Hand-over after the visit to the prison service.

They want a security patrol robot for walled yards, to walk the rounds that officers now do in heat and rain. It drives itself, sends pictures and sound from all round to the control room, and lets an officer speak, light the scene or take over driving. Each yard is ordered singly, three robots a year in all, and the prison's own workshop will look after them.

What they need:
- It rides in their goods lift: at most 1,750 mm long, 1,150 mm wide, 1,750 mm high and 600 kg.
- It turns round inside a 2 m circle.
- Paved ground with ramps up to 1:12; at least 1.3 m/s on the level.
- From full speed on the level it stops within 1.2 m of detecting a person ahead. Detection and stopping to ISO 13849, PL d.
- Six hours of patrol per charge. Their dock charges at up to 58 V and 40 A.
- Outdoors all year, IP54.
- It carries the service's sealed spray unit, 200 x 130 x 330 mm high and 6 kg, with a training fill for now. Only an officer may release it.

Prisoners will test it:
- A 500 N shove at 1.4 m height, from any side, must not lift its wheels.
- The nose takes 1,900 N head-on. Sensor guards that stand out below chest height take 1,000 N from ahead. The highest point takes 300 N downward.
- Nothing opens without a key or a special tool, and a lock holds 3 kN of prising.

Looking after it:
- The battery and every electronic unit come out in the yard workshop without taking the hull apart.
- Officers must be able to push a dead robot clear by hand.

The designer's answer:

I start with the load cases. At the 600 kg limit the robot weighs 5.9 kN. A 1:12 ramp asks for 490 N and rolling resistance, at 2 %, for another 120 N. The 500 N shove at 1.4 m is the case that decides where the weight must lie.

**Six wheels on ground that isn't flat**

A 2 m turning circle rules out car steering, so it must turn on the spot. Skid steering on four wheels is the simple way. At a grip of 0.7 the tyres of one side hold 0.7 x 5,886 / 2 = 2.06 kN. In a steady turn each tyre's force points through the robot's middle, so with 0.8 m between axles and a 0.7 m track 0.4 / 0.53 of it lies along the wheel. That is 1.55 kN a side, or 194 Nm a side on wheels of 125 mm radius, at every turn. Two driven wheels amidships with castors at the four corners turn without that scrubbing, so I take those.

Six wheels on a rigid frame fail at the foot of a ramp. The front castors stand 470 mm ahead of the drive axle and climb 39 mm, the rear ones stand 420 mm behind it, and the drive wheels would hang 18 mm in the air. So each drive wheel shares a rocker with its front castor, and the rear castors are fixed to the chassis. On that ramp the rocker swings about 3.3 degrees against the hull; rubber buffers meet it at 5.

The pivot lies 190 mm ahead of the drive axle. I estimate the hull on the rockers at 460 kg, with its centre 186 mm behind the pivot. A shove from behind lifts the rear castors at 460 x 9.81 x 0.186 / (1.4 - 0.155) = 674 N. When the robot faces down a 1:12 ramp the lever shrinks to about 0.16 m, which leaves 460 x 9.81 x 0.16 / 1.245 = 580 N. With the pivot only 160 mm ahead the lever there would be 0.13 m, and about 470 N would lift them. The price is grip: the drive wheels carry about 45 % of the robot, where the nearer pivot would give them half. Sideways the whole robot tips only at about 5,240 x 0.29 / 1.4 = 1.1 kN.

Both rockers swing on one 35 mm shaft through the chassis. Stub shafts would leave about 280 Nm of bending in each 5 mm chassis wall; in a through shaft the two moments balance.

A 750 W motor gives 2.4 Nm, and through a 25:1 planetary gearbox 2.4 x 25 x 0.94 = 56 Nm. The ramp needs 610 x 0.125 / 2 = 38 Nm a wheel at 600 kg. At 3,000 rpm the speed is 1.57 m/s, which I limit to 1.5. The 4 Nm motor brake holds about 100 Nm at the wheel, and the ramp asks 31.

The gearbox's shaft doesn't carry the robot. It enters a hollow 42CrMo4 axle that runs in two 6208 bearings. The tyre's middle lies only 23 mm outside the outer bearing's middle, because the rim is dished over the hub. At 1.2 kN on the wheel that bearing sees 2.0 kN.

**Where the weight goes**

The chassis is mostly 5 mm S235 plate, welded into a central bay with side shelves. The 47 kg battery stands on its floor, low down. Hull armour is 3 mm steel and the nose is 4 mm. The upper shell could be steel too, but it weighs about 35 kg in aluminium and would weigh about 100 in steel, all of it high, and that would use up the mass limit. So it is 3 mm 5052 on a frame of 30 mm steel tube.

At three a year I plan no dies or castings. Nearly everything is laser-cut, folded and welded. Hubs, axles and rims are turned, the lidar's hood and plinth are milled, and the radar's window is routed from polycarbonate. Large weldments of this kind can stray by 3 mm, and the shape has to allow for it. The nose stands 3 mm off the hull on peel shims, with floating nuts. The shell lies on 4 mm shims under 11 mm holes. Armour panels keep 2 mm apart at the corners.

**What a prisoner can reach**

The nose is a wedge plough, which pushes loose things aside before they reach the castors. Two 40 mm tubes carry its load to the front frame. If one took all 1,900 N it would see 1,900 / 444 = 4 MPa.

Outside screws have a security pin, except the four corner bolts, which only blank the threads for lifting eyes. The large front hatch gives access to the spray unit and the radar, and has a keyed cam lock. A handle would be something to pull on, so there is none. A gas ejector pushes the unlocked hatch 40 mm out instead: 80 N x 0.58 m = 46 Nm against 40 Nm of weight and stay friction. The cam bears on two lugs of an 8 mm steel strike. Its two legs, 30 mm wide, are the weakest section. The lock sits 35 mm off centre, so at 3 kN the nearer leg takes about 1,740 N and bends with 1,740 x 36 = 63 Nm: 196 MPa, under the steel's 235. The 30 mm tube behind the strike sees 3,000 x 442 / 4 = 332 Nm, 125 MPa if it works alone.

**Seeing, stopping and powering**

A 3D lidar stands on the roof under a hood, and two small lidars hang in guards at the front corners. Four cameras look front, left, right and rear, and a fifth looks down past the nose. None of these is relied on to stop the robot for a person. That is the task of a safety radar behind the front plate and a safety laser scanner at the rear, both PL d, through a safety controller. The forward field is 1.4 m. From 1.5 m/s, with 0.15 s of response and 1.5 m/s2 of braking, it stops in 0.225 + 0.75 = 0.98 m. With 45 % of the weight on the drive wheels that asks a grip of 0.34. From 2 degrees of tilt the speed limit is 0.5 m/s.

The dock's 58 V suits a 51.2 V lithium iron phosphate pack. 100 Ah gives 5,120 Wh; using 80 % over six hours allows 680 W on average. Computers, sensors, fans and all lamps draw about 250 W, I allow 100 W for the rest, and rolling at 1.5 m/s takes about 210 W from the battery.

Cables follow the moving parts in slack loops. Each drive unit's leads pass sealed glands and hang in a Z, since the rocker lifts the motor by 190 x sin 5 = 17 mm. The hatch's cables hang in a bow along its hinge.

**Building it and getting back in**

The chassis is welded and coated first. Then come rockers, shaft and rear castors, battery and power tray, deck, armour and nose. The shell goes on its shims, the hatch is hung, and only when the shell sits true to the shut hatch are its screws tightened. Control box, rear housing and cap come last.

Battery and power tray slide out by the rear door, drives and converters by the side hatches. Computers lift out under the cap, and the radar comes up through the deck behind the front hatch. A wheel comes off through an arch once its skirt is removed.

**Against the brief**

- Size: met. 1,550 mm long from plough tip to scanner guard, about 1,030 wide over the corner lidars, 1,570 high.
- Mass: met. I specify 510 kg; my estimate by groups comes to 534, so the first one gets weighed.
- Turning: met. The plough's toe sweeps 0.87 m from the centre, a 1.74 m circle.
- Speed and ramp: met, 1.5 m/s, and 38 of 56 Nm.
- Stopping: 0.98 m by calculation, to be tested in the wet. PL d is to be validated for the whole chain.
- Six hours: about 560 W against 680, to be tested. Dock: met, with contacts and charge switch rated 58 V and 40 A.
- IP54: front hatch, side hatches and rear door press on gaskets, and the cap laps over a collar; to be tested. Outdoors all year: heat in the sunlit hull has to be worked out, and the battery, not to be charged below 0 °C, needs a heater or a frost-free dock.
- Shove: met from behind by calculation, 674 N on the level and 580 N when it faces down a 1:12 ramp, or about 640 and 550 if the robot comes out at 510 kg; to be confirmed once the centre of mass is measured. From the front it is met: 500 N leaves (4,513 x 0.424 - 500 x 1.245) / 0.61 = 2.1 kN on the pivots and about 0.7 kN on the front castors, or 0.5 kN facing up the ramp. From the side a single wheel may lift before the robot tips; to be tested.
- Nose: the tubes meet 1,900 N easily; the 5 mm front frame behind their feet is still to be worked out, local denting of the wedge to be tested.
- Corner guard: 1,000 N acts 32 mm below the ears, whose M8 screws sit 19 mm above their lower edge, so 1.7 kN if one screw takes it all, and about 0.5 kN more because the knock lands 37 mm outboard of the hull's corner. The screw holds; the ear's bending is to be tested.
- Hood: 300 N at its tip, 159 mm ahead of the post, gives 7 MPa in the slab. The post stands on 3 mm roof sheet, so whether the 4 mm over the lidar stays open is to be tested.
- Opening: met. Covers are held by pinned screws, the front hatch by its key. A plain cap would leave the charging socket open to any hand, so a flat 3 mm steel one with two pinned screws shuts it against its rubber face. The daily charge comes from the dock, and the socket's pins are dead without a charger.
- Prising: met at the strike; the lock's cam has yet to be calculated for 3 kN, and the aluminium jamb and hatch edge are to be tested.
- Spray unit: it fits its tray on the deck, and its enable drops out if the operator's link is silent for 0.3 s. But the officer's command passes through router and navigation computer, so a safeguard against false release must be designed.
- Access for service: met by the openings above. Sight: four cameras see all round only with lenses over 90 degrees, yet to be specified. Speech, light and remote driving: loudspeaker, lamps and router are in; the yard's link is to be tested. Sound: the robot listens through its front loudspeaker, so hearing behind it is to be tested.
- Pushing by hand: a sprung key frees the brakes from a standby battery. Gearbox drag is to be tested.

Three more weak spots remain open. No safety-rated sensor watches the sides, so turning on the spot is held to 20 degrees a second, 0.3 m/s at the corners. That can still crush someone against a wall, so safety at the sides is missed. Each side needs a safety scanner like the rear one, whose field covers the sweep of the corners and stops the turn; how it fits within the lift's 1,150 mm has to be worked out. The model below still lacks these scanners, and it can't be released for building until they are in. The hood's post hides about 90 degrees behind the roof lidar, which leaves the rear to scanner, sonar and camera; if they can't guide it back into the dock, a rear lidar must be added. And 5 degrees of rocker travel suits paving and gentle ramps; the prison has to be asked whether the rounds cross open drains, which would need more travel.

design.py (build123d, millimetres) builds the pieces and their assembly, and ends with product, the parts list, where each made piece names the folder of its shop programs. Its other words: bodies: what moves as one, the first standing still; joins: how the copies of a body hold; joints: a tree, each at 0 in the pose drawn; stops: copies that meet at the end of a range; loops: pins that close a linkage; couples: gears, screws, belts and cables; followers: pushed along until they touch; rolls: how it runs on the floor; cables: drawn only; order: each copy with the way it comes from, and how far; show: about six seconds of the product at work; along: threaded on before the wire is fixed; yearly: how many are made in a year; spec: the ratings, loads, sizes and flows of such a product; drives: what moves each axis; unit: two parts of one bought reducer or screw. Part 1 of 6:

FILE: design.py
"""Prison yard patrol robot: an armoured hull on two driven wheels and four castors. It faces -y; +x is its left."""
from collections import namedtuple
from functools import cache
from math import acos, copysign, cos, degrees, radians, sin, tan

from build123d import *


# ---------------------------------------------------------------- sizes

LEFT, RIGHT, FRONT, REAR, UP, DOWN = (1, 0, 0), (-1, 0, 0), (0, -1, 0), (0, 1, 0), (0, 0, 1), (0, 0, -1)
SIDES = (1, -1)
SHEET, PLOUGH_T, PLATE, SEAM = 3, 4, 5, 0.1  # armour and shell, plough, chassis; root gap of a weld seam
TAB_T, WASHER_T, SIDE_PLATE_T, OUTLET_T = 6, 8, 2, 8
PANEL_PLAY, CORNER_GAP = 1.5, 2  # between weldments that are screwed on one by one
SCATTER = 3  # how far a large weldment strays; gaps, shims, wide holes and floating nuts take it up
GASKET_W, GASKET_T = 10, 4  # sponge strip, which a cover squeezes to the thickness of the armour beside it
BEND_R = {1.5: 1.5, SHEET: 4, PLOUGH_T: 5, PLATE: 5}  # inside bend radius for each thickness
CLEAR = {3: 3.4, 4: 4.5, 5: 5.5, 6: 6.6, 8: 9, 10: 11}  # clearance holes, ISO 273 medium
PITCH = {3: 0.5, 4: 0.7, 5: 0.8, 6: 1, 8: 1.25, 10: 1.5}

# Lower hull
HULL_X, HULL_FRONT, HULL_REAR = 440, -600, 665
SKIRT_LOW, SKIRT_TOP, WALL_LOW, WALL_TOP = 50, 213, 215, 726
SKIRT_FLANGE, SKIRT_STAY_YS, LEG_W, LEG_TOE, BRIDGE_H = 24, (-245, 215), 55, 14, 28  # behind the skirts
FIELD_X, FIELD_FRONT, FIELD_REAR = 470, -610, 695  # the raised armour fields
FIELD_FOOT, FIELD_LOW, FIELD_STEP, FIELD_TOP, FIELD_CREST = 245, 300, 555, 677, 725
CHANNEL_Y, CHANNEL_FLOOR, CHANNEL_MOUTH, RECESS = 43, 57, 92, 258  # middle, and half widths
BLOCK_Y, BLOCK_IN, CORNER_X = -645, 267, 435
NOTCH_LOW, NOTCH_X, NOTCH_Y, NOTCH_WALL = 602, 360, -518, 110  # the notch for a corner lidar
RIB_X, RIB_HALF, RIB_FLARE, RIB_Y, RIB_LOW, SOCKET_TOP = 142, 62, 16, -637, 528, 580
CENTRE_PLATE, RADAR_WINDOW = (61, 589), (52, 598, 672)  # between the ribs: half width, foot; the window behind it: half width, foot, top
TAB_W, TAB_H, TAB_Z = 30, 40, 703  # beside a corner block
DOOR_X, DOOR_TOP, DOORWAY_X, DOORWAY_TOP, DOOR_REBATE = 200, 590, 159, 525, (172, 561)  # rear door to battery and power tray; rebate: half width, top
SIDE_REBATE, HATCH_RIB, HATCH_RIB_ZS = (227, 568, 707), (20, 350), (592, 680)  # under a side hatch: half length, foot, top

# Plough
PLOUGH_Y, PLOUGH_LOW, PLOUGH_TOP, SHELF_TOP = -648, 79, 470, 522
WEDGE_APEX, WEDGE_SIDE, WEDGE_TIP, WEDGE_X, FLARE_X, FLARE_Y = 418, 250, -790, 441, 500, -598
CARRIER_X, CARRIER_Z, STRUT_X, STRUT_Z, STRUT_HALF = 345, 400, 130, 130, 26

# Waist rail, and the chassis under it
RAIL, RAIL_LOW, RAIL_TOP, RAIL_NOTCH, CORNER_PAD_T = 40, 728, 768, 45, 20
EYE_OFFSET, REAR_PAD_X, JACK_PAD = 7, 345, (55, 60, 8)  # an M10 eye, 45 across, turns freely on a corner pad
FRAME_X, FRAME_FRONT, FRAME_REAR, FRAME_LOW = HULL_X - SHEET - PLATE, HULL_FRONT + SHEET + PLATE, HULL_REAR - SHEET - PLATE, 183
BAY_X, FLOOR_TOP, SHELF_Z, DECK_T = 160, 66, 300, 6
BEARER_W, DECK_BEARER_W, BEARER_T, HOOP_YS = 50, 30, 10, (-220, 310)
BEARER_YS = (-530, *HOOP_YS, 608)
DECK_Z = RAIL_LOW + DECK_T
TUNNEL_HALF, TUNNEL_TOP, TUNNEL_MOUTH, GLAND_HOLE, GLAND_Y = 75, 295, 247, 20, 45
SLACK_Z = 230  # where the drive units' leads run level in the tunnel
DUCT_X, DUCT_Y, DUCT_W, DUCT_L = 215, 170, 60, 220  # the two cable ways through the deck
HAND_HOLE = (90, -505, -385)  # in the deck, over the radar: half width, front, rear
UNIT_PLATE_X, UNIT_PLATE_YS, UNIT_PLATE_LOW, SIDE_UNIT_Z = 310, (-170, 228), 582, 637.5  # drives and converters face the side hatches
DRAIN_D, DRAIN_YS = 10, (-575, 640)  # at the outer corners of the shelves
TRAY_X, TRAY_YS, TRAY_Z, TRAY_RAIL_W, KEEPER_Y = 154, (120, 590), 336, 20, 300  # the power tray above the battery

# Running gear
AXLE_Y, WHEEL_R, TRACK, TYRE_W, RIM_D, RATIO = 30, 125, 700, 80, 170, 25
ARCH_R = WHEEL_R + 3  # a wheel comes off through side frame and side wall
# The hull's centre of mass lies about 185 behind the pivot, so that a shove from behind doesn't lift the rear castors even down a 1:12 ramp. The drive wheels carry 45 % of the robot, and keep to the floor at the foot of a 1:10 ramp.
PIVOT_Y, PIVOT_Z, SHAFT_D, SHAFT_PLAY, ROCK = AXLE_Y - 190, 155, 35, 0.06, 5
GEAR_X, ROCKER_X, ROCKER_T, ROCKER_TOP, BUSH_X = 265, 285, 15, 250, 183
CASTOR_X, CASTOR_YS, CASTOR_H, CASTOR_R, TRAIL, PAD_T = ROCKER_X + ROCKER_T / 2, (AXLE_Y - 470, AXLE_Y + 420), 190, 75, 40, 12
CASTOR_PLATE, CASTOR_HOLES = (110, 135), (80, 105)
BUFFER_D, BUFFER_H, NOSE_BUFFER_H, BUFFER_STUD = 40, 25, 20, 20  # the rear one stands inboard of the tyre; the short one, over a rocker's nose, keeps the motor off the belly plate
BUFFER_ARM, NOSE_BUFFER_ARM = ((SHELF_Z - PLATE - h - PIVOT_Z - (ROCKER_TOP - PIVOT_Z) / cos(radians(ROCK))) / tan(radians(ROCK)) - BUFFER_D / 2 for h in (BUFFER_H, NOSE_BUFFER_H))
BEARING = (40, 80, 18)  # 6208
SPIGOT, END_FLOAT, SPACER_L, HUB_D, HUB_FLANGE, HUB_FLANGE_T, HUB_L, SEAL = 3, 0.2, 16, 100, 150, 20, 81, (50, 68, 8)
BEARING_ZS = (SPIGOT + END_FLOAT + SPACER_L, SPIGOT + END_FLOAT + 2 * SPACER_L + BEARING[2])
AXLE_START, AXLE_SHOULDER, AXLE_FACE, AXLE_FLANGE, DISC_T, PILOT_D = 7, BEARING_ZS[1] + BEARING[2], 97, 100, 12, 50
GEAR_SHAFT, GEAR_L, KEY_W, KEY_TO, KEYWAY_END = 22, 110, 6, 13.8, 47  # DIN 6885 key 6 x 6
HUB_BOLT_R, GEAR_BOLT_R, MOTOR_BOLT_R, WHEEL_BOLT_R, PIVOT_BOLT_R, BOSS_BOLT_R = 62, 50, 45, 38, 38, 33
GEAR_TAP, SHAFT_TAP = 15, 26  # depths of blind tapped holes
PIVOT_D, PIVOT_FLANGE, PIVOT_FLANGE_T, BUSH = 56, 96, 12, (44, 30, 54, 3)  # bush: outside, length, flange, flange thickness
BOSS_D, BOSS_FLANGE, BOSS_T, END_PLAY, THRUST_D = 48, 84, 18, 0.5, 42
RIM_ZS, RIM_BORE, RIM_LIP, TYRE_PROUD = (TRACK / 2 - GEAR_X - TYRE_W / 2, TRACK / 2 - GEAR_X + TYRE_W / 2), 148, 178, 0.3
RING_BOLT_R = (RIM_BORE + RIM_D) / 4
SHAFT_END = ROCKER_X + ROCKER_T + BUSH[3] + END_PLAY

# Upper shell, crown and lidar hood
SIDE_X, SIDE_Z, SIDE_LEAN, SHELL_REAR, SHELL_LOW, GUSSET_Y = 454, 790, 27, 336, 769, -551
CROWN_LOW, CROWN_FRONT, CROWN_LEAN, CROWN_REAR, ROOF_Z, EAVE_Z, ROOF_X, ROOF_FRONT = 1330, -359, 35, 25, 1423, 1408, 118, -25
BAND_YS, BAND_LOW = (275, 330), 1105
HOOD_X, HOOD_YS, HOOD_LOW, HEIGHT, PLINTH_TOP, POST_Y, POST_REAR = 61, (-327, 9), 1552, 1570, 1445, -168, 106
HOOD_CHAMFER, PLINTH_BORE, LIDAR_HOLES = 4, 20, 56
HOOD_POCKET, POCKET_AT = (110, 160, 12, 10), Pos(0, 79)  # width, length, depth, corner
LIDAR_Y, LIDAR_D, LIDAR_H, CAMERA_Z, SIDE_CAMERA_Y = -228, 102, 103, 1392, -160
POD_YS, POD_X, POD_FLARE, POD_TOP, POD_LOW, STROBE_IN, STROBE_LOW = (-288, -36), 300, 320, 1256, 1190, 278, 1116
LAMP_Y, LAMP_Z, LAMP_X, LAMP_FACE_Z = -140, 1062, 358, 1051
CORNER_REACH, GUARD_R, GUARD_LOW, GUARD_T, GUARD_HOLES = 52, 37, 638, 8, 25  # a corner lidar, along the hull's diagonal
EAR_T, EAR_L, EAR_HOLE, EAR_ZS, WEB_ROOT, WEB_NOSE = 6, 97, 80, (686, 724), 44, (53, 32)
# The shell lies on shims, which are peeled or stacked to its gap, and floats under its screws in wide holes
SHELL_SHIM, FLOAT_HOLE, SHIM_D, COVER_WASHER_T = 4, 11, 20, 2
TUBE, STUB_X, SEAT_T, FOOT_T, TIE_X = 30, 390, 5, 8, 60  # upright frame
HOOP_TOP = ROOF_Z - SHEET - SHELL_SHIM - TUBE
END_FRAME_Y, END_FRAME_X, END_FRAME_W, END_GASKET_T, FOOT_GASKET_X, HOUSING_PAD_T = 328, 393, 24, 8, 417, 12  # between shell and rear housing

# Front hatch; v runs up its slope
HATCH_Y, HATCH_Z, HATCH_LEAN, HATCH_X, HATCH_TOP, HATCH_DEEP = -612, 796, 25.5, 390, 1325, 21
COVER = ((340, 28), (340, 124), (150, 544))  # x, v
CARRIER_T, JAMB_DEPTH, JAMB_HEAD_Z = 6, 21, 1340
CAM_T, CAM_L, CAM_W, CAM_HUB, CAM_FLAT, CAM_RAMP, LOCK_FLATS = 6, 64, 26, 18, 6, 4.2, 19
STRIKE_T, STRIKE_VS, STRIKE_SLOT, STRIKE_LUG, STRIKE_LEG = 8, (420, 472, 520, 565), 34, 55, 30  # v of the lugs' tips, of the bar's edges and of the tab's top
JAMB_BACK = JAMB_DEPTH + SHEET  # behind the hatch's face
KEEPER = JAMB_BACK + STRIKE_T  # the strike's back, on which the cam bears
EJECTOR_V, EJECTOR_STROKE, EJECTOR_L, SWITCH_X, SWITCH_V, PLUNGER_V = 540, 40, 80, -76, 557, 26  # on the strike's tab
RECESS_X, RECESS_VS, WINDOW_X, WINDOW_VS, GRILLE_V, FAN_V, OUTLET_V, LOCK_AT = 157, (217, 406), 121, (327, 391), 267, 112, 563, (-35, 436)
GRILLE, GRILLE_PITCH, GRILLE_HOLE = (20, 7), 12, 7.5
STEP_V, LAMP_V, LAMP_DEPTH, OUTLET_D = 21, sum(WINDOW_VS) / 2, 2 * SHEET + CARRIER_T, 10.5
LAMP_BOX, LAMP_HALF, LAMP_VS, LAMP_GAP = 70, 127, (221, 398), 2
LAMP_L = LAMP_BOX - SHEET - LAMP_GAP
FAN_HOLES, FAN_L, FILTER_T = 71.5, 15, 8  # 80 mm fan
HINGE_Y, HINGE_Z, ARM_X, ARM_HALF, ARM_KNEE, ARM_HEAD, HATCH_OPENS = -630, 763, 139, 44, (-646, 826), (-549, 986), 60
KNUCKLE_D, KNUCKLE_BORE, PIN_D, PIN_HEAD, LUG_GAP = 20, 12, 10, 18, 2
GUIDE_X, GUIDE_Z, GUIDE_L, GUIDE_DEEP, GUIDE_FOOT, GUIDE_LEAD = 407, 826, 76, 34, 6, 3
STAY_X, STAY_FOOT, STAY_HEAD, STAY_LUG_T = 350, (-262, 815), (-524, 876), 10
# On each stay pin: lining, stay, lining, washer, disc springs. 140 N x 2 faces x 0.3 on both stays, 134 from the hinge, brake the hatch with 22 Nm
LINING_T, STAY_WASHER_T, STAY_SPRING_FREE, STAY_SHOULDER = 1, 1.6, 5.4, 12

# Rear housing and its cap
BOX_X, BOX_LEAN, BOX_YS, COLLAR_LOW, RIM_LOW, LID_Z = 421, 6, (337, 637), 1069, 1105, 1137
CAP_X, CAP_FRONT_X, CAP_CORNER_Y, CAP_TOP, CAP_REAR, CAP_KNEE, CAP_HEAD_Y = 383, 280, 452, 1420, 606, (575, 1260), 480
CAP_LEAN, LID_PROUD, RETURN_X = 24.5, 2 * SHEET + PANEL_PLAY, 245

# Control box and battery
CONTROL_X, CONTROL_YS, CONTROL_H, CONTROL_T = 352, (350, 598), 30, 1.5  # open on top, right under the cap
BATTERY, BATTERY_FOOT, BATTERY_PAD, BATTERY_PAD_FREE = (270, 460, 260), 6, 7, 10
BATTERY_PLAY, BATTERY_LIFT = 4, 3  # to the welded rails: on each side, and over the foot
BATTERY_Y = AXLE_Y + TUNNEL_HALF + BATTERY_PAD + BATTERY[1] / 2
BATTERY_REAR = BATTERY_Y + BATTERY[1] / 2
CLAMP_Y, JACK_X, JACK_Z = BATTERY_REAR + 14, 60, FLOOR_TOP + 35
SADDLE_W, SADDLE_H = 60, 60  # holds the hatch's cables on either side of their bow

# Safety sensors
RADAR, RADAR_FACE, RADAR_TILT, RADAR_HOLES = (120, 120, 50), (-562, 640), 15, 60
SCANNER, SCANNER_Z, SCANNER_HOLES = (80, 50, 80), 111, (56, 30)  # its foot; it scans 150 above the floor
SCANNER_GUARD = (55, 75, 193, 760)  # half width, foot, top, reach


# ---------------------------------------------------------------- datum planes and places

def side_x(z, proud=0):
    """Half the width of the upper shell at height z."""
    return SIDE_X + proud / cos(radians(SIDE_LEAN)) - (z - SIDE_Z) * tan(radians(SIDE_LEAN))


def hatch_y(z):
    return HATCH_Y + (z - HATCH_Z) * tan(radians(HATCH_LEAN))


def crown_y(z):
    return CROWN_FRONT + (z - CROWN_LOW) * tan(radians(CROWN_LEAN))


def box_x(z, proud=0):
    """Half the width of the rear housing at height z."""
    return BOX_X + proud / cos(radians(BOX_LEAN)) - (z - SIDE_Z) * tan(radians(BOX_LEAN))


def cap_x(z, foot=CAP_X):
    return foot - (z - LID_Z) * tan(radians(CAP_LEAN))


def flip(points):
    return [(-x, *rest) for x, *rest in map(tuple, points)]


def both(*points):
    """A whole outline from its left half."""
    return [*map(tuple, points), *flip(points)[::-1]]


def at(point, way, x_dir=None):
    return Plane(origin=point, x_dir=x_dir, z_dir=way).location


def paired(*places):
    """Each place, then the same on the right side."""
    planes = [Plane(p) for p in places]
    return [*places, *(at(*flip([p.origin, p.z_dir, p.y_dir * -1])) * Rot(0, 0, 90) for p in planes)]


def opposite(plane, t):
    """Turns a flat plate, t thick under this plane, over onto the right side."""
    origin, x_dir, z_dir = flip([plane.offset(-t).origin, plane.x_dir, -plane.z_dir])
    return at(origin, z_dir, x_dir) * plane.location.inverse()


def ring(r, count, start=0, z=0):
    return [Rot(0, 0, start + k * 360 / count) * Pos(r, 0, z) for k in range(count)]


def grid(dx, dy, z=0):
    return [Pos(a * dx / 2, b * dy / 2, z) for a in SIDES for b in SIDES]


def on_each(frames, places):
    return [frame * place for frame in frames for place in places]


def across(y, way=FRONT):
    """A plane across the robot; facing the front, its sketches read (x, z)."""
    return Plane(origin=(0, y, 0), x_dir=LEFT, z_dir=way)


def along(x):
    """A plane along the robot, facing left; its sketches read (y, z)."""
    return Plane.YZ.offset(x)


def level(z):
    return Plane.XY.offset(z)


def slope_v(z):
    return (z - SIDE_Z) / cos(radians(SIDE_LEAN))


HERE, OVER = Location(), Rot(180, 0, 0)
HATCH = Plane(origin=(0, HATCH_Y, HATCH_Z), x_dir=LEFT, z_dir=(0, -cos(radians(HATCH_LEAN)), sin(radians(HATCH_LEAN))))
SIDE = Plane(origin=(SIDE_X, 0, SIDE_Z), x_dir=REAR, z_dir=(cos(radians(SIDE_LEAN)), 0, sin(radians(SIDE_LEAN))))
SIDE_WALL, FRONT_WALL, REAR_WALL = along(HULL_X), across(HULL_FRONT), across(HULL_REAR, REAR)
BOX_SIDE = (cos(radians(BOX_LEAN)), 0, sin(radians(BOX_LEAN)))
STRIP_WAY, STRIP_Y = (1, -1, 0), PLOUGH_Y + FIELD_X - CORNER_X
KNEE_Z = SIDE_Z + (SIDE_X - HATCH_X) / tan(radians(SIDE_LEAN))  # where the hatch's edge meets the shell's slope


def on_hatch(x, v, w=0):
    return HATCH.location * Pos(x, v, w)


def on_side(y, z, w=0):
    return SIDE.location * Pos(y, slope_v(z), w)


def turned_round(y):
    """The left place, and the half turn about an upright at y that gives the right one."""
    return [HERE, Pos(0, 2 * y) * Rot(0, 0, 180)]


DRIVES = [at((s * GEAR_X, AXLE_Y, WHEEL_R), (s, 0, 0), UP) for s in SIDES]  # z outward from the gearbox face, x up
HUB_CLAMP = at((-14, 4, 14 - GEAR_L), REAR)  # the screw across the slit of a gearbox's input hub
PIVOTS = [at((0, PIVOT_Y, PIVOT_Z), (s, 0, 0), UP) for s in SIDES]
CASTORS = [Pos(s * CASTOR_X, y, CASTOR_H) for y in CASTOR_YS for s in SIDES]
BUFFERS = [Pos(s * (ROCKER_X + 3), PIVOT_Y + arm, SHELF_Z - PLATE) for s in SIDES for arm in (-NOSE_BUFFER_ARM, BUFFER_ARM)]
HINGES = [at((s * ARM_X, HINGE_Y, HINGE_Z), (s, 0, 0), UP) for s in SIDES]
CORNERS = [Pos(s * HULL_X, HULL_FRONT) * Rot(0, 0, 45 * s - 90) for s in SIDES]  # x runs out along the diagonal
CAP_SLOPE = Vector(0, CAP_TOP - CAP_KNEE[1], CAP_KNEE[0] - CAP_HEAD_Y).normalized()
CAMERAS = [at((0, crown_y(CAMERA_Z), CAMERA_Z), (0, -cos(radians(CROWN_LEAN)), sin(radians(CROWN_LEAN))), LEFT),
           *on_each(turned_round(SIDE_CAMERA_Y), [on_side(SIDE_CAMERA_Y, CAMERA_Z)]),
           at((0, (CAP_KNEE[0] + CAP_HEAD_Y) / 2, (CAP_KNEE[1] + CAP_TOP) / 2), CAP_SLOPE, RIGHT)]  # right and rear
POD_Y, PANEL_HOLE = sum(POD_YS) / 2, 22.5
ANTENNAS = [Pos(s * 266, POD_Y, POD_TOP) for s in SIDES]
VENT = at((0, BOX_YS[1], 850), REAR, LEFT)  # its fan draws the hatch fan's air across the control box and out
FANS = [on_hatch(0, FAN_V, -SHEET - CARRIER_T), VENT * Pos(0, 0, -SHEET)]
FILTERS = on_each(FANS, [Pos(0, 0, -FAN_L)])
FAN_PLACES = [FANS[0], FILTERS[1] * OVER]  # a fan blows toward its struts: in at the hatch, out at the vent
SADDLES = [Pos(222, -420, DECK_Z), on_hatch(-182, 110, -SHEET - CARRIER_T) * OVER]
CORNER_PADS = [*(Pos(s * (HULL_X - RAIL_NOTCH / 2), HULL_FRONT + RAIL_NOTCH / 2, RAIL_LOW) * Rot(0, 0, 45 * s - 45) for s in SIDES),
               *(Pos(s * REAR_PAD_X, HULL_REAR + RAIL_NOTCH / 2, RAIL_LOW) * Rot(0, 0, 135 - 45 * s) for s in SIDES)]
EYE = Pos(EYE_OFFSET, -EYE_OFFSET, CORNER_PAD_T)
# Each lead of a drive unit has a gland in the tunnel's roof, well aside from its plug: cable, places
GLANDS = {name: (d, on_each(turned_round(AXLE_Y), [Pos(x, AXLE_Y + s * GLAND_Y, TUNNEL_TOP)])) for name, d, x, s in (("Motor gland", 10, -45, 1), ("Encoder gland", 6, 95, -1), ("Brake gland", 4, 140, -1))}
RADAR_AT = at((0, *RADAR_FACE), (0, -cos(radians(RADAR_TILT)), -sin(radians(RADAR_TILT))), LEFT) * Pos(0, 0, -RADAR[2])  # its back
SCANNER_AT = at((0, HULL_REAR + SHEET + PLOUGH_T, SCANNER_Z), REAR, RIGHT)
HATCH_FOOT = Vector(0, HATCH_Y + 5, RAIL_TOP + 4)  # the edge of the hatch's lower flange
FOOT_WAY = (HATCH_FOOT - HATCH.origin).normalized()
STEP_FOOT = at(HATCH.origin + FOOT_WAY * 16, (0, FOOT_WAY.Z, -FOOT_WAY.Y), LEFT)
SWITCH_AT, EJECTOR = on_hatch(SWITCH_X, SWITCH_V, -KEEPER), on_hatch(LOCK_AT[0], EJECTOR_V, -JAMB_BACK)
TABS = [at((s * (BLOCK_IN - TAB_W / 2), HULL_FRONT, TAB_Z), FRONT, LEFT) for s in SIDES]
# Plunger switches under both side hatches, the rear door and the cap; z points at the cover
COVER_SWITCHES = [*paired(at((FRAME_X, CHANNEL_Y + 200, 640), LEFT)), at((0, FRAME_REAR, DOORWAY_TOP + 13), REAR, LEFT), Pos(0, BOX_YS[1] - 23, LID_Z - 2 * SHEET - PLATE)]
# Rear controls in 22 mm holes
CONTROLS = {name: at((x, BOX_YS[1], 960), REAR, LEFT) for name, x in (("Stop button", 0), ("Key switch", 110), ("Brake release", 180))}
# Fittings in the rear wall: place, size of the body behind it
Fitting = namedtuple("Fitting", "place width height depth")
FITTINGS = {"Isolator": Fitting(at((215, HULL_REAR, 640), REAR, LEFT), 56, 56, 55), "Charging socket": Fitting(at((-215, HULL_REAR, 640), REAR, LEFT), 44, 44, 45),
            "Docking contacts": Fitting(at((0, HULL_REAR, 630), REAR, LEFT), 130, 36, 30), "Rear sonar": Fitting(at((0, HULL_REAR, 690), REAR, LEFT), 80, 30, 25)}
SOCKET_CAP = FITTINGS["Charging socket"].place * Pos(0, 0, 4)  # on the socket's flange

# Bought units on the power tray, behind the side hatches and in the control box: place of the foot, width, length, height, number of sockets on top, their rows
Unit = namedtuple("Unit", "places width length height sockets rows", defaults=[1])
CONTROL_Y, CONTROL_Z, EAR, PLUG_H = sum(CONTROL_YS) / 2, DECK_Z + CONTROL_T, 14, 14
DRIVE_SEATS, CONVERTER_SEATS = ([at((s * UNIT_PLATE_X, y, SIDE_UNIT_Z), (s, 0, 0), (0, 0, -s)) for s in SIDES] for y in (122, -74))
UNITS = {
    "Main fuse": Unit([Pos(105, 515, TRAY_Z)], 44, 100, 32, 3),
    "Distribution block": Unit([Pos(-95, 430, TRAY_Z)], 80, 270, 45, 8),
    "Contactor": Unit([Pos(0, y, TRAY_Z) for y in (272, 400)], 62, 75, 70, 4),
    "Precharge relay": Unit([Pos(0, 168, TRAY_Z)], 44, 60, 40, 3),
    "Drive fuses": Unit([Pos(0, 530, TRAY_Z)], 44, 80, 32, 3),
    "Charge switch": Unit([Pos(100, 355, TRAY_Z)], 70, 140, 60, 6),
    "Brake supply": Unit([Pos(100, 192, TRAY_Z)], 70, 110, 65, 5),
    "Servo drive": Unit(DRIVE_SEATS, 100, 170, 50, 6),
    "Converter 24 V": Unit(CONVERTER_SEATS[:1], 100, 150, 50, 2),
    "Converter 12 V": Unit(CONVERTER_SEATS[1:], 100, 150, 40, 2),
    "Vision computer": Unit([Pos(-282, CONTROL_Y, CONTROL_Z)], 120, 160, 66, 7),
    "Navigation computer": Unit([Pos(-154, CONTROL_Y, CONTROL_Z)], 120, 160, 60, 8),
    "Ethernet switch": Unit([Pos(-61, CONTROL_Y, CONTROL_Z)], 50, 160, 70, 8),
    "Radio router": Unit([Pos(7, 432, CONTROL_Z)], 70, 120, 45, 4),
    "Inertial unit": Unit([Pos(-11, 550, CONTROL_Z)], 32, 44, 22, 1),
    "Tilt sensor": Unit([Pos(26, 550, CONTROL_Z)], 32, 44, 22, 1),
    "Safety controller": Unit([Pos(80, CONTROL_Y, CONTROL_Z)], 60, 180, 70, 24, 2),
    "Audio amplifier": Unit([Pos(148, 419, CONTROL_Z)], 60, 100, 40, 3),
    "Radio stop": Unit([Pos(148, 540, CONTROL_Z)], 50, 80, 35, 2),
    "Terminal rail": Unit([Pos(208, CONTROL_Y, CONTROL_Z)], 44, 190, 48, 10),
    "Radar evaluator": Unit([Pos(290, 551, CONTROL_Z)], 100, 56, 70, 2),
}
BOARD, BOARD_AT, STANDOFF_H = (100, 150, 1.6), Pos(290, 430, CONTROL_Z + 10), 10
BOARD_HOLES = [(s * (BOARD[0] / 2 - 5), k * (BOARD[1] / 2 - 5)) for s in SIDES for k in (-1, 0, 1)]
BOARD_PLUGS = [(-38, 52), (-38, -52), *((33, 17 * k) for k in range(-3, 4))]  # supply, bus, floodlight, hatch fan, two strobes, two side lamps, vent fan
SPRAY, SPRAY_AT = (200, 130, 330), Pos(0, -275, DECK_Z + SHEET)  # the sealed spray unit


def feet(unit):
    """Screw places on a unit's two ears."""
    xs = (0,) if unit.width < 90 else (unit.width / 2 - 12, 12 - unit.width / 2)
    return [Pos(x, s * (unit.length + EAR) / 2, SHEET) for x in xs for s in SIDES]


def feet_at(z):
    return [p for unit in UNITS.values() if unit.places[0].position.Z == z for p in on_each(unit.places, feet(unit))]


def socket_places(unit):
    count = unit.sockets // unit.rows
    return [Pos(((row + 0.5) / unit.rows - 0.5) * unit.width, ((k + 0.5) / count - 0.5) * unit.length, unit.height) for row in range(unit.rows) for k in range(count)]


# ---------------------------------------------------------------- screws: standard, thread, length, places (z points out of the work)

Screws = namedtuple("Screws", "standard d length places")
# In metal threads they go in with medium thread locker, which also seals them; lock nuts need none. Button heads on the outside have a security pin in their socket.
BUTTON, SECURE, CAP = "ISO7380", "ISO7380 with a security pin", "ISO4762"
LUG_X = ARM_HALF + LUG_GAP  # a hinge lug's inner face, from the middle of its arm
PIN_GRIP = LUG_X + PLATE
PIN_END, PIN_TAP, PIN_WASHER_T, CAM_WASHER_T = PIN_GRIP + 0.5, 16, 1.6, 2
HOUSING_SCREW_X, HOUSING_SCREW_ZS = STUB_X - TUBE / 2, (795, 833)
GUARD_SCREWS = [Rot(0, 0, a) * Pos(GUARD_HOLES, 0) for a in (-50, 0, 50)]
SCREWS = {
    "Skirt screw": Screws(SECURE, 5, 8, paired(*(at((HULL_X, -446 + 137 * k, 195), LEFT) for k in range(9)))),
    "Armour screw": Screws(SECURE, 5, 8, paired(*(at((HULL_X, y + 160 * k, 232), LEFT) for y in (-538, 162) for k in range(4)),
                                                 *(at((HULL_X, CHANNEL_Y + s * 40, z), LEFT) for s in SIDES for z in (278, 530)))),
    "Side hatch screw": Screws(SECURE, 5, 12, paired(*(at((HULL_X + SHEET, CHANNEL_Y + s * 238, z), LEFT) for s in SIDES for z in (582, 641, 700)))),
    "Front wall screw": Screws(SECURE, 8, 16, [at((x, HULL_FRONT, z), FRONT) for x, z in ((0, TAB_Z), (-250, 240), (0, 240), (250, 240))]),
    "Block screw": Screws(SECURE, 8, 20, on_each(TABS, [Pos(0, 0, SHEET)])),
    "Corner bolt": Screws(CAP, 10, 20, on_each(CORNER_PADS, [EYE])),  # blanks the thread for a lifting, lashing or towing eye
    "Plough screw": Screws(SECURE, 8, 25, paired(at((392, PLOUGH_Y, CARRIER_Z + 30), FRONT), at(((CORNER_X + FIELD_X) / 2, (PLOUGH_Y + STRIP_Y) / 2, CARRIER_Z - 30), STRIP_WAY))),
    "Rib screw": Screws(SECURE, 6, 16, paired(*(at((RIB_X + s * 42, RIB_Y - SHEET, 544), FRONT) for s in SIDES))),
    "Lidar bracket screw": Screws(SECURE, 8, 25, paired(at((HULL_X - EAR_HOLE, HULL_FRONT - EAR_T, sum(EAR_ZS) / 2), FRONT),
                                                        at((HULL_X + EAR_T, HULL_FRONT + EAR_HOLE, sum(EAR_ZS) / 2), LEFT))),
    "Hinge screw": Screws(SECURE, 6, 20, paired(*(at((ARM_X + s * 78, HULL_FRONT - PLATE, z), FRONT) for s in SIDES for z in (740, 757)))),
    "Pin screw": Screws(SECURE, 6, 12, on_each(HINGES, [Pos(0, 0, PIN_END + PIN_WASHER_T)])),
    "Cover screw": Screws(SECURE, 6, 16, paired(on_hatch(315, 62), on_hatch(138, 524))),
    "Arm screw": Screws(SECURE, 4, 12, paired(*(on_hatch(ARM_X + s * (ARM_HALF + 7), v, SHEET) for s in SIDES for v in (50, 170)))),
    "Lamp plate screw": Screws(SECURE, 6, 12, paired(on_hatch(143, 239, SHEET - LAMP_DEPTH), on_hatch(143, 375, SHEET - LAMP_DEPTH))),
    "Fan screw": Screws(SECURE, 4, 40, on_each(FANS[:1], grid(FAN_HOLES, FAN_HOLES, SHEET + CARRIER_T))),
    "Outlet screw": Screws(SECURE, 4, 16, on_each([on_hatch(0, OUTLET_V)], grid(51, 17, OUTLET_T))),
    "Step camera screw": Screws(SECURE, 4, 12, paired(on_hatch(27, 15, SHEET))),
    "Step foot screw": Screws(SECURE, 4, 10, paired(STEP_FOOT * Pos(27, 0, SHEET))),
    "Guide screw": Screws(SECURE, 4, 40, paired(*(at((GUIDE_X - 7, GUSSET_Y - GUIDE_DEEP, z), FRONT) for z in (GUIDE_Z - 24, GUIDE_Z, GUIDE_Z + 24)))),
    "Guide foot screw": Screws(SECURE, 4, 12, paired(*(at((GUIDE_X + 6, GUSSET_Y - GUIDE_FOOT, z), FRONT) for z in (GUIDE_Z - 24, GUIDE_Z + 24)))),
    "Side plate screw": Screws(SECURE, 5, 16, paired(*(on_side(y, z, SIDE_PLATE_T) for y, z in ((-320, 1000), (-40, 1000), (240, 1000), (-384, 834), (-40, 834), (240, 834))))),
    "Shell screw": Screws(SECURE, 5, 16, paired(*(on_side(y, z, COVER_WASHER_T) for y, z in ((288, 1025), (288, 1091), (262, 1124))))),
    "Bonding screw": Screws(SECURE, 5, 6, paired(on_side(-396, 807))),  # a test point for the shell's bonding
    "Roof screw": Screws(SECURE, 5, 25, paired(Pos(TIE_X, sum(BAND_YS) / 2, ROOF_Z + SHEET + COVER_WASHER_T))),
    "Camera screw": Screws(SECURE, 3, 8, on_each(CAMERAS, [Pos(s * 20, -18, SHEET) for s in SIDES])),
    "Lid screw": Screws(SECURE, 5, 16, paired(at((box_x(1120, LID_PROUD), 495, 1120), BOX_SIDE))),
    "Lid tab screw": Screws(SECURE, 5, 12, paired(Pos(354, 358, LID_Z))),
    "Cap screw": Screws(SECURE, 5, 8, paired(Pos(225, 462, CAP_TOP))),  # blanks the thread for a lifting knob
    "Corner lidar screw": Screws(SECURE, 3, 12, on_each(CORNERS, on_each([Pos(CORNER_REACH, 0, FIELD_TOP)], GUARD_SCREWS))),
    "Rear wall screw": Screws(SECURE, 5, 8, paired(*(at((x, HULL_REAR, z), REAR) for x, z in ((240, 700), (240, 400), (250, 232), (400, 232))))),
    "Rear skirt screw": Screws(SECURE, 5, 8, paired(*(at((DOOR_X + 1 + k, HULL_REAR, 195), REAR) for k in (40, 196)))),
    "Door screw": Screws(SECURE, 5, 12, paired(*(at((x, HULL_REAR + SHEET, z), REAR) for x, z in ((186, 75), (186, 230), (186, 385), (186, 540), (65, 576))))),
    "Fitting screw": Screws(SECURE, 4, 10, [f.place * Pos(s * (f.width / 2 + 8), 0, 4) for f in FITTINGS.values() for s in SIDES]),
    "Socket cap screw": Screws(SECURE, 4, 16, [SOCKET_CAP * Pos(s * 30, s * 22, SHEET) for s in SIDES]),
    "Housing screw": Screws(SECURE, 5, 16, paired(*(Pos(x, 653, RAIL_TOP + SHEET) for x in (120, 360)))),
    "Housing front screw": Screws(BUTTON, 5, 12, paired(*(at((HOUSING_SCREW_X, BOX_YS[0] + SHEET, z), REAR) for z in HOUSING_SCREW_ZS))),
    "Hood screw": Screws(BUTTON, 5, 12, paired(*(at((25, y, ROOF_Z - SHEET), DOWN) for y in (-110, 60)))),
    "Lidar screw": Screws(CAP, 4, 30, on_each([at((0, LIDAR_Y, ROOF_Z - SHEET), DOWN, LEFT)], grid(LIDAR_HOLES, LIDAR_HOLES))),
    "Strobe screw": Screws(BUTTON, 4, 12, paired(*(on_side(POD_Y + s * 100, 1126, -SHEET) * OVER for s in SIDES))),
    "Side lamp screw": Screws(BUTTON, 4, 12, paired(*(on_side(LAMP_Y + s * 55, LAMP_Z, -SHEET) * OVER for s in SIDES))),
    "Lamp box screw": Screws(BUTTON, 5, 10, paired(*(on_hatch(80, v, -LAMP_DEPTH - LAMP_BOX) * OVER for v in (GRILLE_V, LAMP_V)))),
    "Switch screw": Screws(CAP, 3, 20, [SWITCH_AT * Pos(s * 11, 0, -14) * OVER for s in SIDES]),
    "Strike screw": Screws(BUTTON, 5, 10, paired(*(on_hatch(x, STRIKE_VS[2] - 8, -JAMB_DEPTH) for x in (70, 175)))),
    "Radar screw": Screws(CAP, 5, 12, on_each([RADAR_AT * OVER], grid(RADAR_HOLES, RADAR_HOLES, PLATE))),
    "Scanner screw": Screws(CAP, 5, 16, on_each([SCANNER_AT * OVER], grid(*SCANNER_HOLES, SHEET + PLOUGH_T))),
    "Cam screw": Screws(CAP, 5, 12, [on_hatch(*LOCK_AT, -KEEPER - CAM_T - CAM_WASHER_T) * OVER]),
    "Strut bolt": Screws(SECURE, 8, 20, paired(at((STRUT_X, FRAME_FRONT + 25, FLOOR_TOP - 2 * PLATE), DOWN))),
    "Deck screw": Screws(BUTTON, 8, 16, paired(*(Pos(x, y, DECK_Z) for x in (100, 360) for y in BEARER_YS[::3]))),
    "Frame bolt": Screws(CAP, 10, 25, paired(*(Pos(x, y, DECK_Z + FOOT_T) for x in (270, 330) for y in HOOP_YS))),
    "Belly screw": Screws(SECURE, 5, 8, on_each([at((0, AXLE_Y, FLOOR_TOP - PLATE - SHEET), DOWN, LEFT)], grid(294, 190))),
    "Clamp bolt": Screws(CAP, 8, 16, paired(Pos(90, CLAMP_Y + 28, FLOOR_TOP + PLATE))),
    "Jack screw": Screws(CAP, 8, 20, paired(at((JACK_X, BATTERY_REAR + PLATE + 20, JACK_Z), REAR))),
    "Tray screw": Screws(CAP, 5, 12, paired(Pos(TRAY_X - 7, TRAY_YS[1] - 15, TRAY_Z))),
    "Castor bolt": Screws(CAP, 10, 20, on_each([c * OVER for c in CASTORS], grid(*CASTOR_HOLES, 6))),
    "Hub bolt": Screws(CAP, 10, 35, on_each([d * OVER for d in DRIVES], ring(HUB_BOLT_R, 4, 45))),
    "Gearbox bolt": Screws(CAP, 6, 20, on_each([d * OVER for d in DRIVES], ring(GEAR_BOLT_R, 4, 0, 10))),
    "Motor bolt": Screws(CAP, 6, 20, on_each([d * OVER for d in DRIVES], ring(MOTOR_BOLT_R, 4, 45, GEAR_L + 8))),
    "Motor clamp screw": Screws(CAP, 4, 12, on_each(DRIVES, [HUB_CLAMP])),
    "Wheel bolt": Screws(CAP, 8, 25, on_each(DRIVES, ring(WHEEL_BOLT_R, 6, 0, AXLE_FACE + DISC_T))),
    "Tyre screw": Screws(BUTTON, 5, 12, on_each([d * OVER for d in DRIVES], ring(RING_BOLT_R, 6, 0, PLATE - RIM_ZS[0]))),
    "Pivot bolt": Screws(CAP, 8, 25, on_each([p * OVER for p in PIVOTS], ring(PIVOT_BOLT_R, 4, 45, PIVOT_FLANGE_T - ROCKER_X))),
    "Boss bolt": Screws(CAP, 8, 20, on_each(PIVOTS, ring(BOSS_BOLT_R, 4, 45, BAY_X + PLATE))),
    "Shaft end bolt": Screws(CAP, 10, 25, on_each(PIVOTS, [Pos(0, 0, SHAFT_END + WASHER_T)])),
    "Side unit screw": Screws(CAP, 4, 10, feet_at(SIDE_UNIT_Z)),
    "Tray unit screw": Screws(CAP, 4, 10, feet_at(TRAY_Z)),
    "Control unit screw": Screws(CAP, 4, 10, feet_at(CONTROL_Z)),
    "Board screw": Screws(CAP, 3, 6, [BOARD_AT * Pos(x, y, BOARD[2]) for x, y in BOARD_HOLES]),
    "Vent screw": Screws(SECURE, 4, 35, on_each([VENT], grid(FAN_HOLES, FAN_HOLES))),
    "Saddle screw": Screws(BUTTON, 4, 8, on_each(SADDLES, [Pos(s * 20, -17, SHEET) for s in SIDES])),
    "Spray unit screw": Screws(CAP, 5, 12, on_each([SPRAY_AT], grid(SPRAY[0] + 20, SPRAY[1] - 80, SHEET))),
}
# Nuts wherever the wall is thinner than a screw's diameter, by kind and thread: hole, body, height
NUT_SIZES = {"clinch": {3: (4.2, 6.3, 1.5), 4: (5.4, 7.9, 2), 5: (6.4, 8.7, 2), 6: (8.7, 11, 4)}, "weld": {8: (10.5, 14, 6.5)},
             "cage": {6: (6 + 2 * SCATTER, 22, 7), 8: (8 + 2 * SCATTER, 28, 9)}, "rivet": {5: (7, 7.04, 10), 6: (9, 9.04, 11.5)}, "lock": {4: (CLEAR[4], 7, 5), 8: (CLEAR[8], 13, 9.2)}}
Nuts = namedtuple("Nuts", "kind d places")


def behind(kind, name, grip):
    """The nuts of these screws: on the far face of the grip, but rivet nuts go in from the screw's side."""
    return Nuts(kind, SCREWS[name].d, [p * Pos(0, 0, -grip) * (HERE if kind == "rivet" else OVER) for p in SCREWS[name].places])


NUTS = {
    "Cover nut": behind("clinch", "Cover screw", SHEET + CARRIER_T), "Camera nut": behind("clinch", "Camera screw", 2 * SHEET),
    "Lid nut": behind("clinch", "Lid screw", LID_PROUD + SHEET), "Lid tab nut": behind("clinch", "Lid tab screw", SHEET + TAB_T),
    "Cap nut": behind("clinch", "Cap screw", SHEET), "Bonding nut": behind("clinch", "Bonding screw", SHEET),
    "Step nut": behind("clinch", "Step foot screw", 2 * SHEET),
    "Lamp nut": behind("clinch", "Lamp plate screw", 2 * SHEET), "Fitting nut": behind("clinch", "Fitting screw", 4 + SHEET),
    "Socket cap nut": behind("clinch", "Socket cap screw", 4 + 2 * SHEET),
    "Hood nut": behind("clinch", "Hood screw", SHEET + PLATE),
    "Front wall nut": behind("weld", "Front wall screw", SHEET + PLATE), "Block nut": behind("weld", "Block screw", 2 * SHEET + PLATE),
    "Lidar bracket nut": behind("weld", "Lidar bracket screw", EAR_T + SHEET + PLATE),
    "Clamp nut": behind("weld", "Clamp bolt", 2 * PLATE),
    "Plough nut": behind("cage", "Plough screw", PLOUGH_T + SCATTER + PLATE), "Rib nut": behind("cage", "Rib screw", 2 * SHEET), "Strut nut": behind("cage", "Strut bolt", 2 * PLATE),
    "Jack nut": Nuts("weld", 8, paired(at((JACK_X, CLAMP_Y, JACK_Z), FRONT))),
    "Hinge nut": behind("rivet", "Hinge screw", PLATE), "Housing nut": behind("rivet", "Housing screw", SHEET),
    "Roof nut": behind("rivet", "Roof screw", COVER_WASHER_T + 2 * SHEET + SHELL_SHIM),
    "Fan nut": behind("lock", "Fan screw", SHEET + CARRIER_T + FAN_L + FILTER_T),
    "Vent nut": behind("lock", "Vent screw", SHEET + FAN_L + FILTER_T), "Buffer nut": Nuts("lock", 8, on_each(BUFFERS, [Pos(0, 0, PLATE)])),
}


# ---------------------------------------------------------------- features, used inside BuildPart

BASE = (Align.CENTER, Align.CENTER, Align.MIN)
TOP = (Align.CENTER, Align.CENTER, Align.MAX)


def edges_of(loop):
    return list(zip(loop, loop[1:] + loop[:1]))


def normal_of(loop):
    return sum((a.cross(b) for a, b in edges_of(loop)), Vector()).normalized()


def same(edge, other):
    return all((a - b).length < 0.01 for a, b in zip(edge, other))


def fold(t, out, *facets, radius=None, butts=(), on=(), clear=()):
    """Sheet metal, t thick, from the facets of its outer skin. The first is the base and faces out; each later one is
    a flange, bent from the first facet with which it shares an edge. Other shared edges are weld seams, as are those
    shared with butts, the facets of neighbours. Edges that lie in one of the planes on are cut back to stand on it,
    and those in one of the planes clear by half the corner gap."""
    r = radius or BEND_R[t]
    loops = [[Vector(p) for p in facet] for facet in (*facets, *butts)]
    if normal_of(loops[0]).dot(Vector(out)) < 0:
        loops[0].reverse()
    parent = {}
    for k in range(1, len(loops)):
        parent[k], turned = next((j, same(e, f)) for j in range(k) for e in edges_of(loops[k]) for f in edges_of(loops[j]) if same(e, f) or same(e, f[::-1]))
        if turned:
            loops[k].reverse()
    normals, ends, bends = [normal_of(loop) for loop in loops], {}, []
    for k, (loop, n) in enumerate(zip(loops[:len(facets)], normals)):
        lines = []
        for a, b in edges_of(loop):
            way = (b - a).normalized()
            inward, back = n.cross(way), 0
            mate = next((j for j, other in enumerate(loops) if j != k and any(same((b, a), f) for f in edges_of(other))), None)
            if mate is not None:
                angle = n.get_angle(normals[mate])
                convex, half = normals[mate].dot(inward) < 0, tan(radians(angle / 2))
                bent = mate < len(facets) and (parent.get(k) == mate or parent.get(mate) == k)
                back = (r + t * convex) * half if bent else t * half * convex + SEAM
                if bent and mate > k:
                    bends.append((k, mate, a, way, a + inward * back, angle, convex))
            for plane, gap in (*((plane, SEAM) for plane in on), *((plane, CORNER_GAP) for plane in clear)):
                if all(abs((p - plane.origin).dot(plane.z_dir)) < 0.01 for p in (a, b)):
                    back = (max(t * n.dot(plane.z_dir), 0) + gap / 2) / inward.dot(plane.z_dir)
            lines.append((a + inward * back, way, inward, mate))
        corners = [p + u * ((q - p).dot(inward) / u.dot(inward)) for (p, u, _, _), (q, _, inward, _) in zip(lines[-1:] + lines, lines)]
        ends.update({(k, line[3]): edge for line, edge in zip(lines, edges_of(corners))})
        extrude(Face(Wire.make_polygon(corners)), t, dir=-n)
    for k, mate, a, way, start, angle, convex in bends:
        spans = [sorted((p - a).dot(way) for p in ends[key]) for key in ((k, mate), (mate, k))]
        p, q, n = start + way * max(s[0] for s in spans), start + way * min(s[1] for s in spans), normals[k]
        axis = Axis(p - n * (r + t), way) if convex else Axis(p + n * r, -way)
        revolve(Face(Wire.make_polygon([p, q, q - n * t, p - n * t])), axis, angle)


def outline(plane, points, corner=0):
    """A closed sketch with rounded corners."""
    with BuildSketch(plane) as sketch:
        Polygon(*points, align=None)
        if corner:
            fillet(sketch.vertices(), corner)
    return sketch.sketch


def plate(plane, points, t, corner=0):
    """A flat plate, t thick, under the plane."""
    extrude(outline(plane, points, corner), t, dir=-plane.z_dir)


def window(plane, points, depth, corner=0):
    extrude(outline(plane, points, corner), depth, dir=-plane.z_dir, mode=Mode.SUBTRACT)


def span(u0, u1, v0, v1):
    return [(u0, v0), (u1, v0), (u1, v1), (u0, v1)]


def holes(places, d, depth, within=HERE):
    """Holes down from the places; within is where this piece stands."""
    with Locations(*(within.inverse() * p for p in places)):
        Cylinder(d / 2, depth, align=TOP, mode=Mode.SUBTRACT)


def clearance(*names, within=HERE):
    for name in names:
        holes(SCREWS[name].places, CLEAR[SCREWS[name].d], SCREWS[name].length + 4, within)


def floating(*names):
    for name in names:
        holes(SCREWS[name].places, FLOAT_HOLE, SCREWS[name].length)


def tapped(*names, within=HERE, past=4):
    for name in names:
        holes(SCREWS[name].places, SCREWS[name].d, SCREWS[name].length + past, within)


def nut_holes(t, *names, within=HERE):
    for kind, d, places in map(NUTS.get, names):
        holes(places, NUT_SIZES[kind][d][0], t, within)


def turned(*profile):
    """A body of revolution about z from (radius, z) points."""
    revolve(outline(Plane.XZ, profile), Axis.Z)


def rod(d, z0, z1, places=(HERE,), mode=Mode.ADD):
    with Locations(*(p * Pos(0, 0, z0) for p in places)):
        Cylinder(d / 2, z1 - z0, align=BASE, mode=mode)


def slab(w, l, z0, z1, corner=0, place=HERE, mode=Mode.ADD):
    extrude(outline(Plane(place).offset(z0), span(-w / 2, w / 2, -l / 2, l / 2), corner), z1 - z0, dir=Plane(place).z_dir, mode=mode)

def gasket(plane, points, t, corner):
    """A closed sponge strip under the plane, inside the rectangle of these points; drawn at its free thickness."""
    (u0, v0), _, (u1, v1), _ = points
    plate(plane, points, t, corner)
    window(plane, span(u0 + GASKET_W, u1 - GASKET_W, v0 + GASKET_W, v1 - GASKET_W), t, max(corner - GASKET_W, 2))


def box_tube(size, length, start=0, end=0):
    """Square tube with a 3 mm wall along x from 0, its ends mitred about z."""
    with BuildSketch(Plane.YZ.offset(-size)) as section:
        RectangleRounded(size, size, 4)
        RectangleRounded(size - 2 * SHEET, size - 2 * SHEET, 4 - SHEET, mode=Mode.SUBTRACT)
    extrude(section.sketch, length + 2 * size)
    split(bisect_by=Plane(origin=(0, 0, 0), z_dir=(1, -tan(radians(start)), 0)))
    split(bisect_by=Plane(origin=(length, 0, 0), z_dir=(-1, tan(radians(end)), 0)))


def other_hand(left):
    with BuildPart() as part:
        mirror(left, Plane.YZ)
    return part.part


# ---------------------------------------------------------------- lower hull: 3 mm steel armour

REAR_MITRE = Plane(origin=(HULL_X, HULL_REAR, 0), z_dir=(1, -1, 0))
FRONT_MITRE = Plane(origin=(FIELD_X, FIELD_FRONT, 0), z_dir=(sin(radians(22.5)), cos(radians(22.5)), 0))
SIDE_NOTCH = Plane(origin=(FIELD_X, NOTCH_Y, 0), z_dir=(HULL_FRONT + NOTCH_WALL - NOTCH_Y, FIELD_X - HULL_X, 0))
FRONT_NOTCH = Plane(origin=(NOTCH_X, BLOCK_Y, 0), z_dir=(BLOCK_Y - HULL_FRONT, HULL_X - NOTCH_WALL - NOTCH_X, 0))
SILL_TOP = NOTCH_LOW + SHEET
SIDE_HATCH_REBATE = (CHANNEL_Y - SIDE_REBATE[0], CHANNEL_Y + SIDE_REBATE[0], *SIDE_REBATE[1:])
SERVICE_WINDOW = span(CHANNEL_Y - 213, CHANNEL_Y + 185, 582, 693)


def reverse(plane):
    return Plane(origin=plane.origin, z_dir=-plane.z_dir)


def wheel_arch(plane, t):
    holes([plane.location * Pos(AXLE_Y, WHEEL_R)], 2 * ARCH_R, t)


def make_side_wall():
    with BuildPart() as part:
        plate(SIDE_WALL, span(HULL_FRONT, HULL_REAR, WALL_LOW, WALL_TOP), SHEET)
        window(SIDE_WALL, span(*SIDE_HATCH_REBATE), SHEET, 15)
        wheel_arch(SIDE_WALL, SHEET)
        window(SIDE_WALL, span(CHANNEL_Y - CHANNEL_FLOOR + 2, CHANNEL_Y + CHANNEL_FLOOR - 2, WHEEL_R, WHEEL_R + ARCH_R + 2), SHEET, 4)  # the notch at the channel's foot
        for y0, y1, z0, z1 in ((-570, -80, 275, 535), (166, 635, 275, 535), (-465, -240, 555, 695), (326, 635, 555, 695)):
            window(SIDE_WALL, span(y0, y1, z0, z1), SHEET, 25)  # behind the fields
        clearance("Armour screw", "Side hatch screw", "Lidar bracket screw")
    return part.part


def field_facets(s, end):
    """Face, lower chamfer, channel chamfer and ledge of a raised field; s is -1 ahead of the channel and 1 behind it."""
    mouth, floor, recess = (CHANNEL_Y + s * k for k in (CHANNEL_MOUTH, CHANNEL_FLOOR, RECESS))
    relief = recess - s * SHEET
    low, step = (FIELD_X, mouth, FIELD_LOW), (FIELD_X, mouth, FIELD_STEP)
    face = [(FIELD_X, end[0], FIELD_LOW), low, step, (FIELD_X, relief, FIELD_STEP), (FIELD_X, relief, FIELD_STEP - 10), (FIELD_X, recess, FIELD_STEP - 10), (FIELD_X, recess, FIELD_TOP)]
    chamfer_low = [face[0], low, (HULL_X, floor, FIELD_FOOT), (HULL_X, end[1], FIELD_FOOT)]
    chamfer_in = [low, step, (HULL_X, floor, FIELD_STEP), (HULL_X, floor, FIELD_FOOT)]
    ledge = [step, face[3], (HULL_X, relief, FIELD_STEP), (HULL_X, floor, FIELD_STEP)]
    return face, [chamfer_low, chamfer_in, ledge], recess


@cache
def make_front_field_left():
    face, flanges, recess = field_facets(-1, (FIELD_FRONT, HULL_FRONT))
    face += [(FIELD_X, NOTCH_Y, FIELD_TOP), (FIELD_X, NOTCH_Y, NOTCH_LOW - PANEL_PLAY), (FIELD_X, FIELD_FRONT, NOTCH_LOW - PANEL_PLAY)]
    top = [(FIELD_X, recess, FIELD_TOP), (FIELD_X, NOTCH_Y, FIELD_TOP), (HULL_X, HULL_FRONT + NOTCH_WALL, FIELD_CREST), (HULL_X, recess, FIELD_CREST)]
    with BuildPart() as part:
        fold(SHEET, LEFT, face, *flanges, top, on=[SIDE_WALL, SIDE_NOTCH], clear=[FRONT_MITRE])
    return part.part


def make_front_field_right():
    return other_hand(make_front_field_left())


@cache
def make_rear_field_left():
    face, flanges, recess = field_facets(1, (FIELD_REAR, HULL_REAR))
    face += [(FIELD_X, FIELD_REAR, FIELD_TOP)]
    top = [(FIELD_X, recess, FIELD_TOP), (FIELD_X, FIELD_REAR, FIELD_TOP), (HULL_X, HULL_REAR, FIELD_CREST), (HULL_X, recess, FIELD_CREST)]
    with BuildPart() as part:
        fold(SHEET, LEFT, face, *flanges, top, on=[SIDE_WALL], clear=[REAR_MITRE])
    return part.part


def make_rear_field_right():
    return other_hand(make_rear_field_left())


def make_field_cheek():
    """Closes a field toward the recess of the side hatch."""
    with BuildPart() as part:
        plate(across(CHANNEL_Y - RECESS), [(HULL_X, FIELD_STEP), (FIELD_X, FIELD_STEP), (FIELD_X, FIELD_TOP), (HULL_X, FIELD_CREST)], SHEET)
    return part.part


def field_hollow(wall, face, inset=SHEET + SEAM):
    """The room inside a field, from its wall out and up: (distance from the wall, z), with corners that clear the bends."""
    depth = FIELD_X - HULL_X
    rise = (wall - face) / depth
    edge = wall - inset * (1 + rise**2) ** 0.5 * (1 if rise > 0 else -1)
    return [(0, edge), (depth - inset - 1, edge - rise * (depth - inset - 1)), (depth - inset, edge - rise * (depth - inset + 1.5))]


def make_field_end():
    """Shuts a front field behind the plough."""
    top = NOTCH_LOW - PANEL_PLAY
    with BuildPart() as part:
        plate(Plane.XZ, [*field_hollow(FIELD_FOOT, FIELD_LOW), (FIELD_X - HULL_X - SHEET - SEAM, top), (0, top)], SHEET)
    return part.part


def make_mitre_end():
    """Shuts a rear field or a rear block before the gap at the hull's corner."""
    with BuildPart() as part:
        plate(Plane.XZ, [*field_hollow(FIELD_FOOT, FIELD_LOW), *field_hollow(FIELD_CREST, FIELD_TOP)[::-1]], SHEET)
    return part.part


def notch_cheek(plane, outer, inner, wall):
    """Closes one side of the lidar notch; it lies on the plane and stands on the sill."""
    low = SILL_TOP + PANEL_PLAY
    points = [Vector(x, y, z) - plane.z_dir * SHEET for (x, y), z in ((outer, low), (outer, FIELD_TOP), (inner, FIELD_CREST), (inner, low))]
    lean = (Vector(*outer) - Vector(*inner)).normalized()
    shift = lean * ((wall.origin - points[2]).dot(wall.z_dir) / lean.dot(wall.z_dir))
    fold(SHEET, -plane.z_dir, [*points[:2], *(p + shift for p in points[2:])], on=[wall])


def make_field_notch_cheek():
    with BuildPart() as part:
        notch_cheek(SIDE_NOTCH, (FIELD_X, NOTCH_Y), (HULL_X, HULL_FRONT + NOTCH_WALL), SIDE_WALL)
    return part.part
